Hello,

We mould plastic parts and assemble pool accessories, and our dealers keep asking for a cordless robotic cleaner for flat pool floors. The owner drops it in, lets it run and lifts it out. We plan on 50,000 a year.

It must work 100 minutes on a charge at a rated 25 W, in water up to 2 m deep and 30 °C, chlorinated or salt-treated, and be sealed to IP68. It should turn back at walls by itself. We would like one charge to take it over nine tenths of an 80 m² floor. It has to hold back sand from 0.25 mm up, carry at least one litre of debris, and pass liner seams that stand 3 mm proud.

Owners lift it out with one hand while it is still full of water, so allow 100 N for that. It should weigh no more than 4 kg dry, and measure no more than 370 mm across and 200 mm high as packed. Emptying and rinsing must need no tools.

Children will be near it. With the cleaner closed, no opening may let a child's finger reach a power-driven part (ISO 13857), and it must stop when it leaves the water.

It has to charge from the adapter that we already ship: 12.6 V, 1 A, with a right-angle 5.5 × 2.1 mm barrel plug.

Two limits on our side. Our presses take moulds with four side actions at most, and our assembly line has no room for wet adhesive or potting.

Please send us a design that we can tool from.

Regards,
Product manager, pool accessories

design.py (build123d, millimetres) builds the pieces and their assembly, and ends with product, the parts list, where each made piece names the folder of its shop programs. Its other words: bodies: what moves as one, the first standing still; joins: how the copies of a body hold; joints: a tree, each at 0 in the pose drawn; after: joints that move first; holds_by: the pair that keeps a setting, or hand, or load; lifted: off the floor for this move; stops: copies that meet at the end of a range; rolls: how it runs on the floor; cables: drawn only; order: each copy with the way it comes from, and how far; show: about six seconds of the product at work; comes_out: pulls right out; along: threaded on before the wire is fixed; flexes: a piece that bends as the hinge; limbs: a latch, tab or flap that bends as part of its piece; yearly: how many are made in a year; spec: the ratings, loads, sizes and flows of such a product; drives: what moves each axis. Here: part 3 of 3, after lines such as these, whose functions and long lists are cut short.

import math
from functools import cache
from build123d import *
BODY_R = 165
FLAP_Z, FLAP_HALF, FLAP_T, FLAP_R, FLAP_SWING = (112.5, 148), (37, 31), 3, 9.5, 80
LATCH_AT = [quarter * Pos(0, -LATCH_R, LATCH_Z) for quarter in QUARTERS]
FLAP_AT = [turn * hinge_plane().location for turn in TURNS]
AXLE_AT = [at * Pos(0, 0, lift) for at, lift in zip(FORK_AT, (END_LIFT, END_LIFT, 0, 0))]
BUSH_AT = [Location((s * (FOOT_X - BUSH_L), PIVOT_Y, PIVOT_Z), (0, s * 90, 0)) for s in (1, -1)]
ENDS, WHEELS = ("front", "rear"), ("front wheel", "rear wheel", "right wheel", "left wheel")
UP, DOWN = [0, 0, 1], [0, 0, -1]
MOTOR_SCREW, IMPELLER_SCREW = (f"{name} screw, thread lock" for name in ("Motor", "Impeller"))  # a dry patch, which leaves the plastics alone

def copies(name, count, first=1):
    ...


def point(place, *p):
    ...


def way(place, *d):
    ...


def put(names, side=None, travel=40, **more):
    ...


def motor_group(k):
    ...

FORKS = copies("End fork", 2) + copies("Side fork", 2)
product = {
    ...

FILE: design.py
    "order": [
        motor_group(0), motor_group(1),
        {"group": "head", "steps": [  # the lead is plugged into the loose board and dropped through the spigot first
            put("Switch housing-1"), put("Indicator board-1", UP), put(copies("Indicator screw", 2), UP), put("Button-1", UP), put("Window-1", UP)]},
        {"group": "lid", "steps": [  # the shafts pass the lips in a fitting sleeve; the head's lead drops through the tower, and hangs under the lid
            put("Box lid-1"), put(copies("Shaft seal", 2), UP), put(copies("Shaft seal", 2, 3), UP), put("@front motor", DOWN), put("@rear motor", DOWN), put(copies("Plate screw", 4), DOWN),
            put(copies("Impeller", 2), UP, 60), put(copies(IMPELLER_SCREW, 2), UP, 60), put(copies("Pump duct", 2), UP, 70), put(copies("Duct screw", 4), UP, 60),
            put("Tower O-ring-1", UP), put("@head", UP), put(copies("Head screw", 2), UP)]},
        {"group": "unit", "steps": [  # all six leads are plugged into the main board before the lid comes down
            put("Dry box-1"), put(copies("Probe O-ring", 2), DOWN), put(copies("Water probe", 2), DOWN), put(copies("Probe nut", 2), UP, 80),
            put("Socket O-ring-1", DOWN), put("Charge socket-1", DOWN), put("Socket nut-1", UP, 80), put("Port plug-1", DOWN), put("Filter seal-1", DOWN, 60), put("Leak sensor-1", UP, 80),
            put("Ballast plate-1", UP, 80), put("Ballast plate-2", UP, 80), put("Battery pad-1", UP, 80), put("Battery-1", UP, 80), put("Battery pad-2", UP), put("Battery cradle-1", UP, 80),
            put(copies("Cradle screw", 4), UP, 80), put("Main board-1", UP), put(copies("Board screw", 4), UP), put("Lid gasket-1", UP), put("@lid", UP, 80), put(copies("Lid screw", 16), UP, 80)]},
        {"group": "top", "steps": [
            put("Dome-1"), *[put(f"Outlet flap-{k}", UP, 30, turn={"at": point(at), "axis": way(at, -1, 0, 0), "angle": FLAP_SWING}) for k, at in enumerate(FLAP_AT, 1)],
            put("Handle-1", UP, 80), *[put(f"{name}-{k}", way(at, 0, 0, -1), 30) for k, at in enumerate(BUSH_AT, 1) for name in ("Handle bush", "Handle screw")],
            put("@unit", DOWN, 140), put(copies("Hanger screw", 4), DOWN, 130)]},
        *[{"group": name, "steps": [put(FORKS[k]), put(f"Wheel-{k + 1}", DOWN), put(f"Axle-{k + 1}", way(AXLE_AT[k], -1, 0, 0))]} for k, name in enumerate(WHEELS)],
        {"group": "filter", "steps": [put("Filter mesh-1"), put("Filter frame-1", UP)]},  # they come joined from the mould
        put("Tray-1"), put(copies("Drain screen", 4), UP, 80), *[put(f"@{name}", DOWN, 60) for name in WHEELS], put(copies("Scraper", 2), DOWN), put(copies("Drain flap", 4), DOWN), put(copies("Inlet flap", 2), UP, 80),
        put("@filter", UP, 60), put("@top", UP, 100), put(copies("Latch", 4), UP, 60), *[put(f"Latch pin-{k}", way(at, 1, 0, 0), 60) for k, at in enumerate(LATCH_AT, 1)],
    ],
    "show": [
        {"move": {"handle": 75}, "seconds": 0.8},
        {"move": {"front pump": 720, "front outlet": 70, "front inlet": 50, "rear inlet": 50, "roll": 30}, "seconds": 0.6},
        {"move": {"front pump": 3600, "roll": 300}, "seconds": 1.8, "steady": True},
        {"move": {"front outlet": 0, "rear outlet": 70, "rear pump": 720}, "seconds": 0.6},
        {"move": {"rear pump": 3600, "roll": 0}, "seconds": 1.8, "steady": True},
        {"move": {"rear outlet": 0, "front inlet": 0, "rear inlet": 0, "handle": 0}, "seconds": 0.8},
    ],
    "spec": {
        "size": [2 * BODY_R, 2 * BODY_R, None], "grams": 3400,
        "volts": 11.1, "watts": 25, "run_hours": 1.67, "ip": 68, "depth_m": 2, "use": "outdoor, wet",
        "loads": [{"on": "Handle-1", "newtons": 100, "way": UP}],  # full of water; the handle swings upright first, and is then pulled along its arch
    },
}
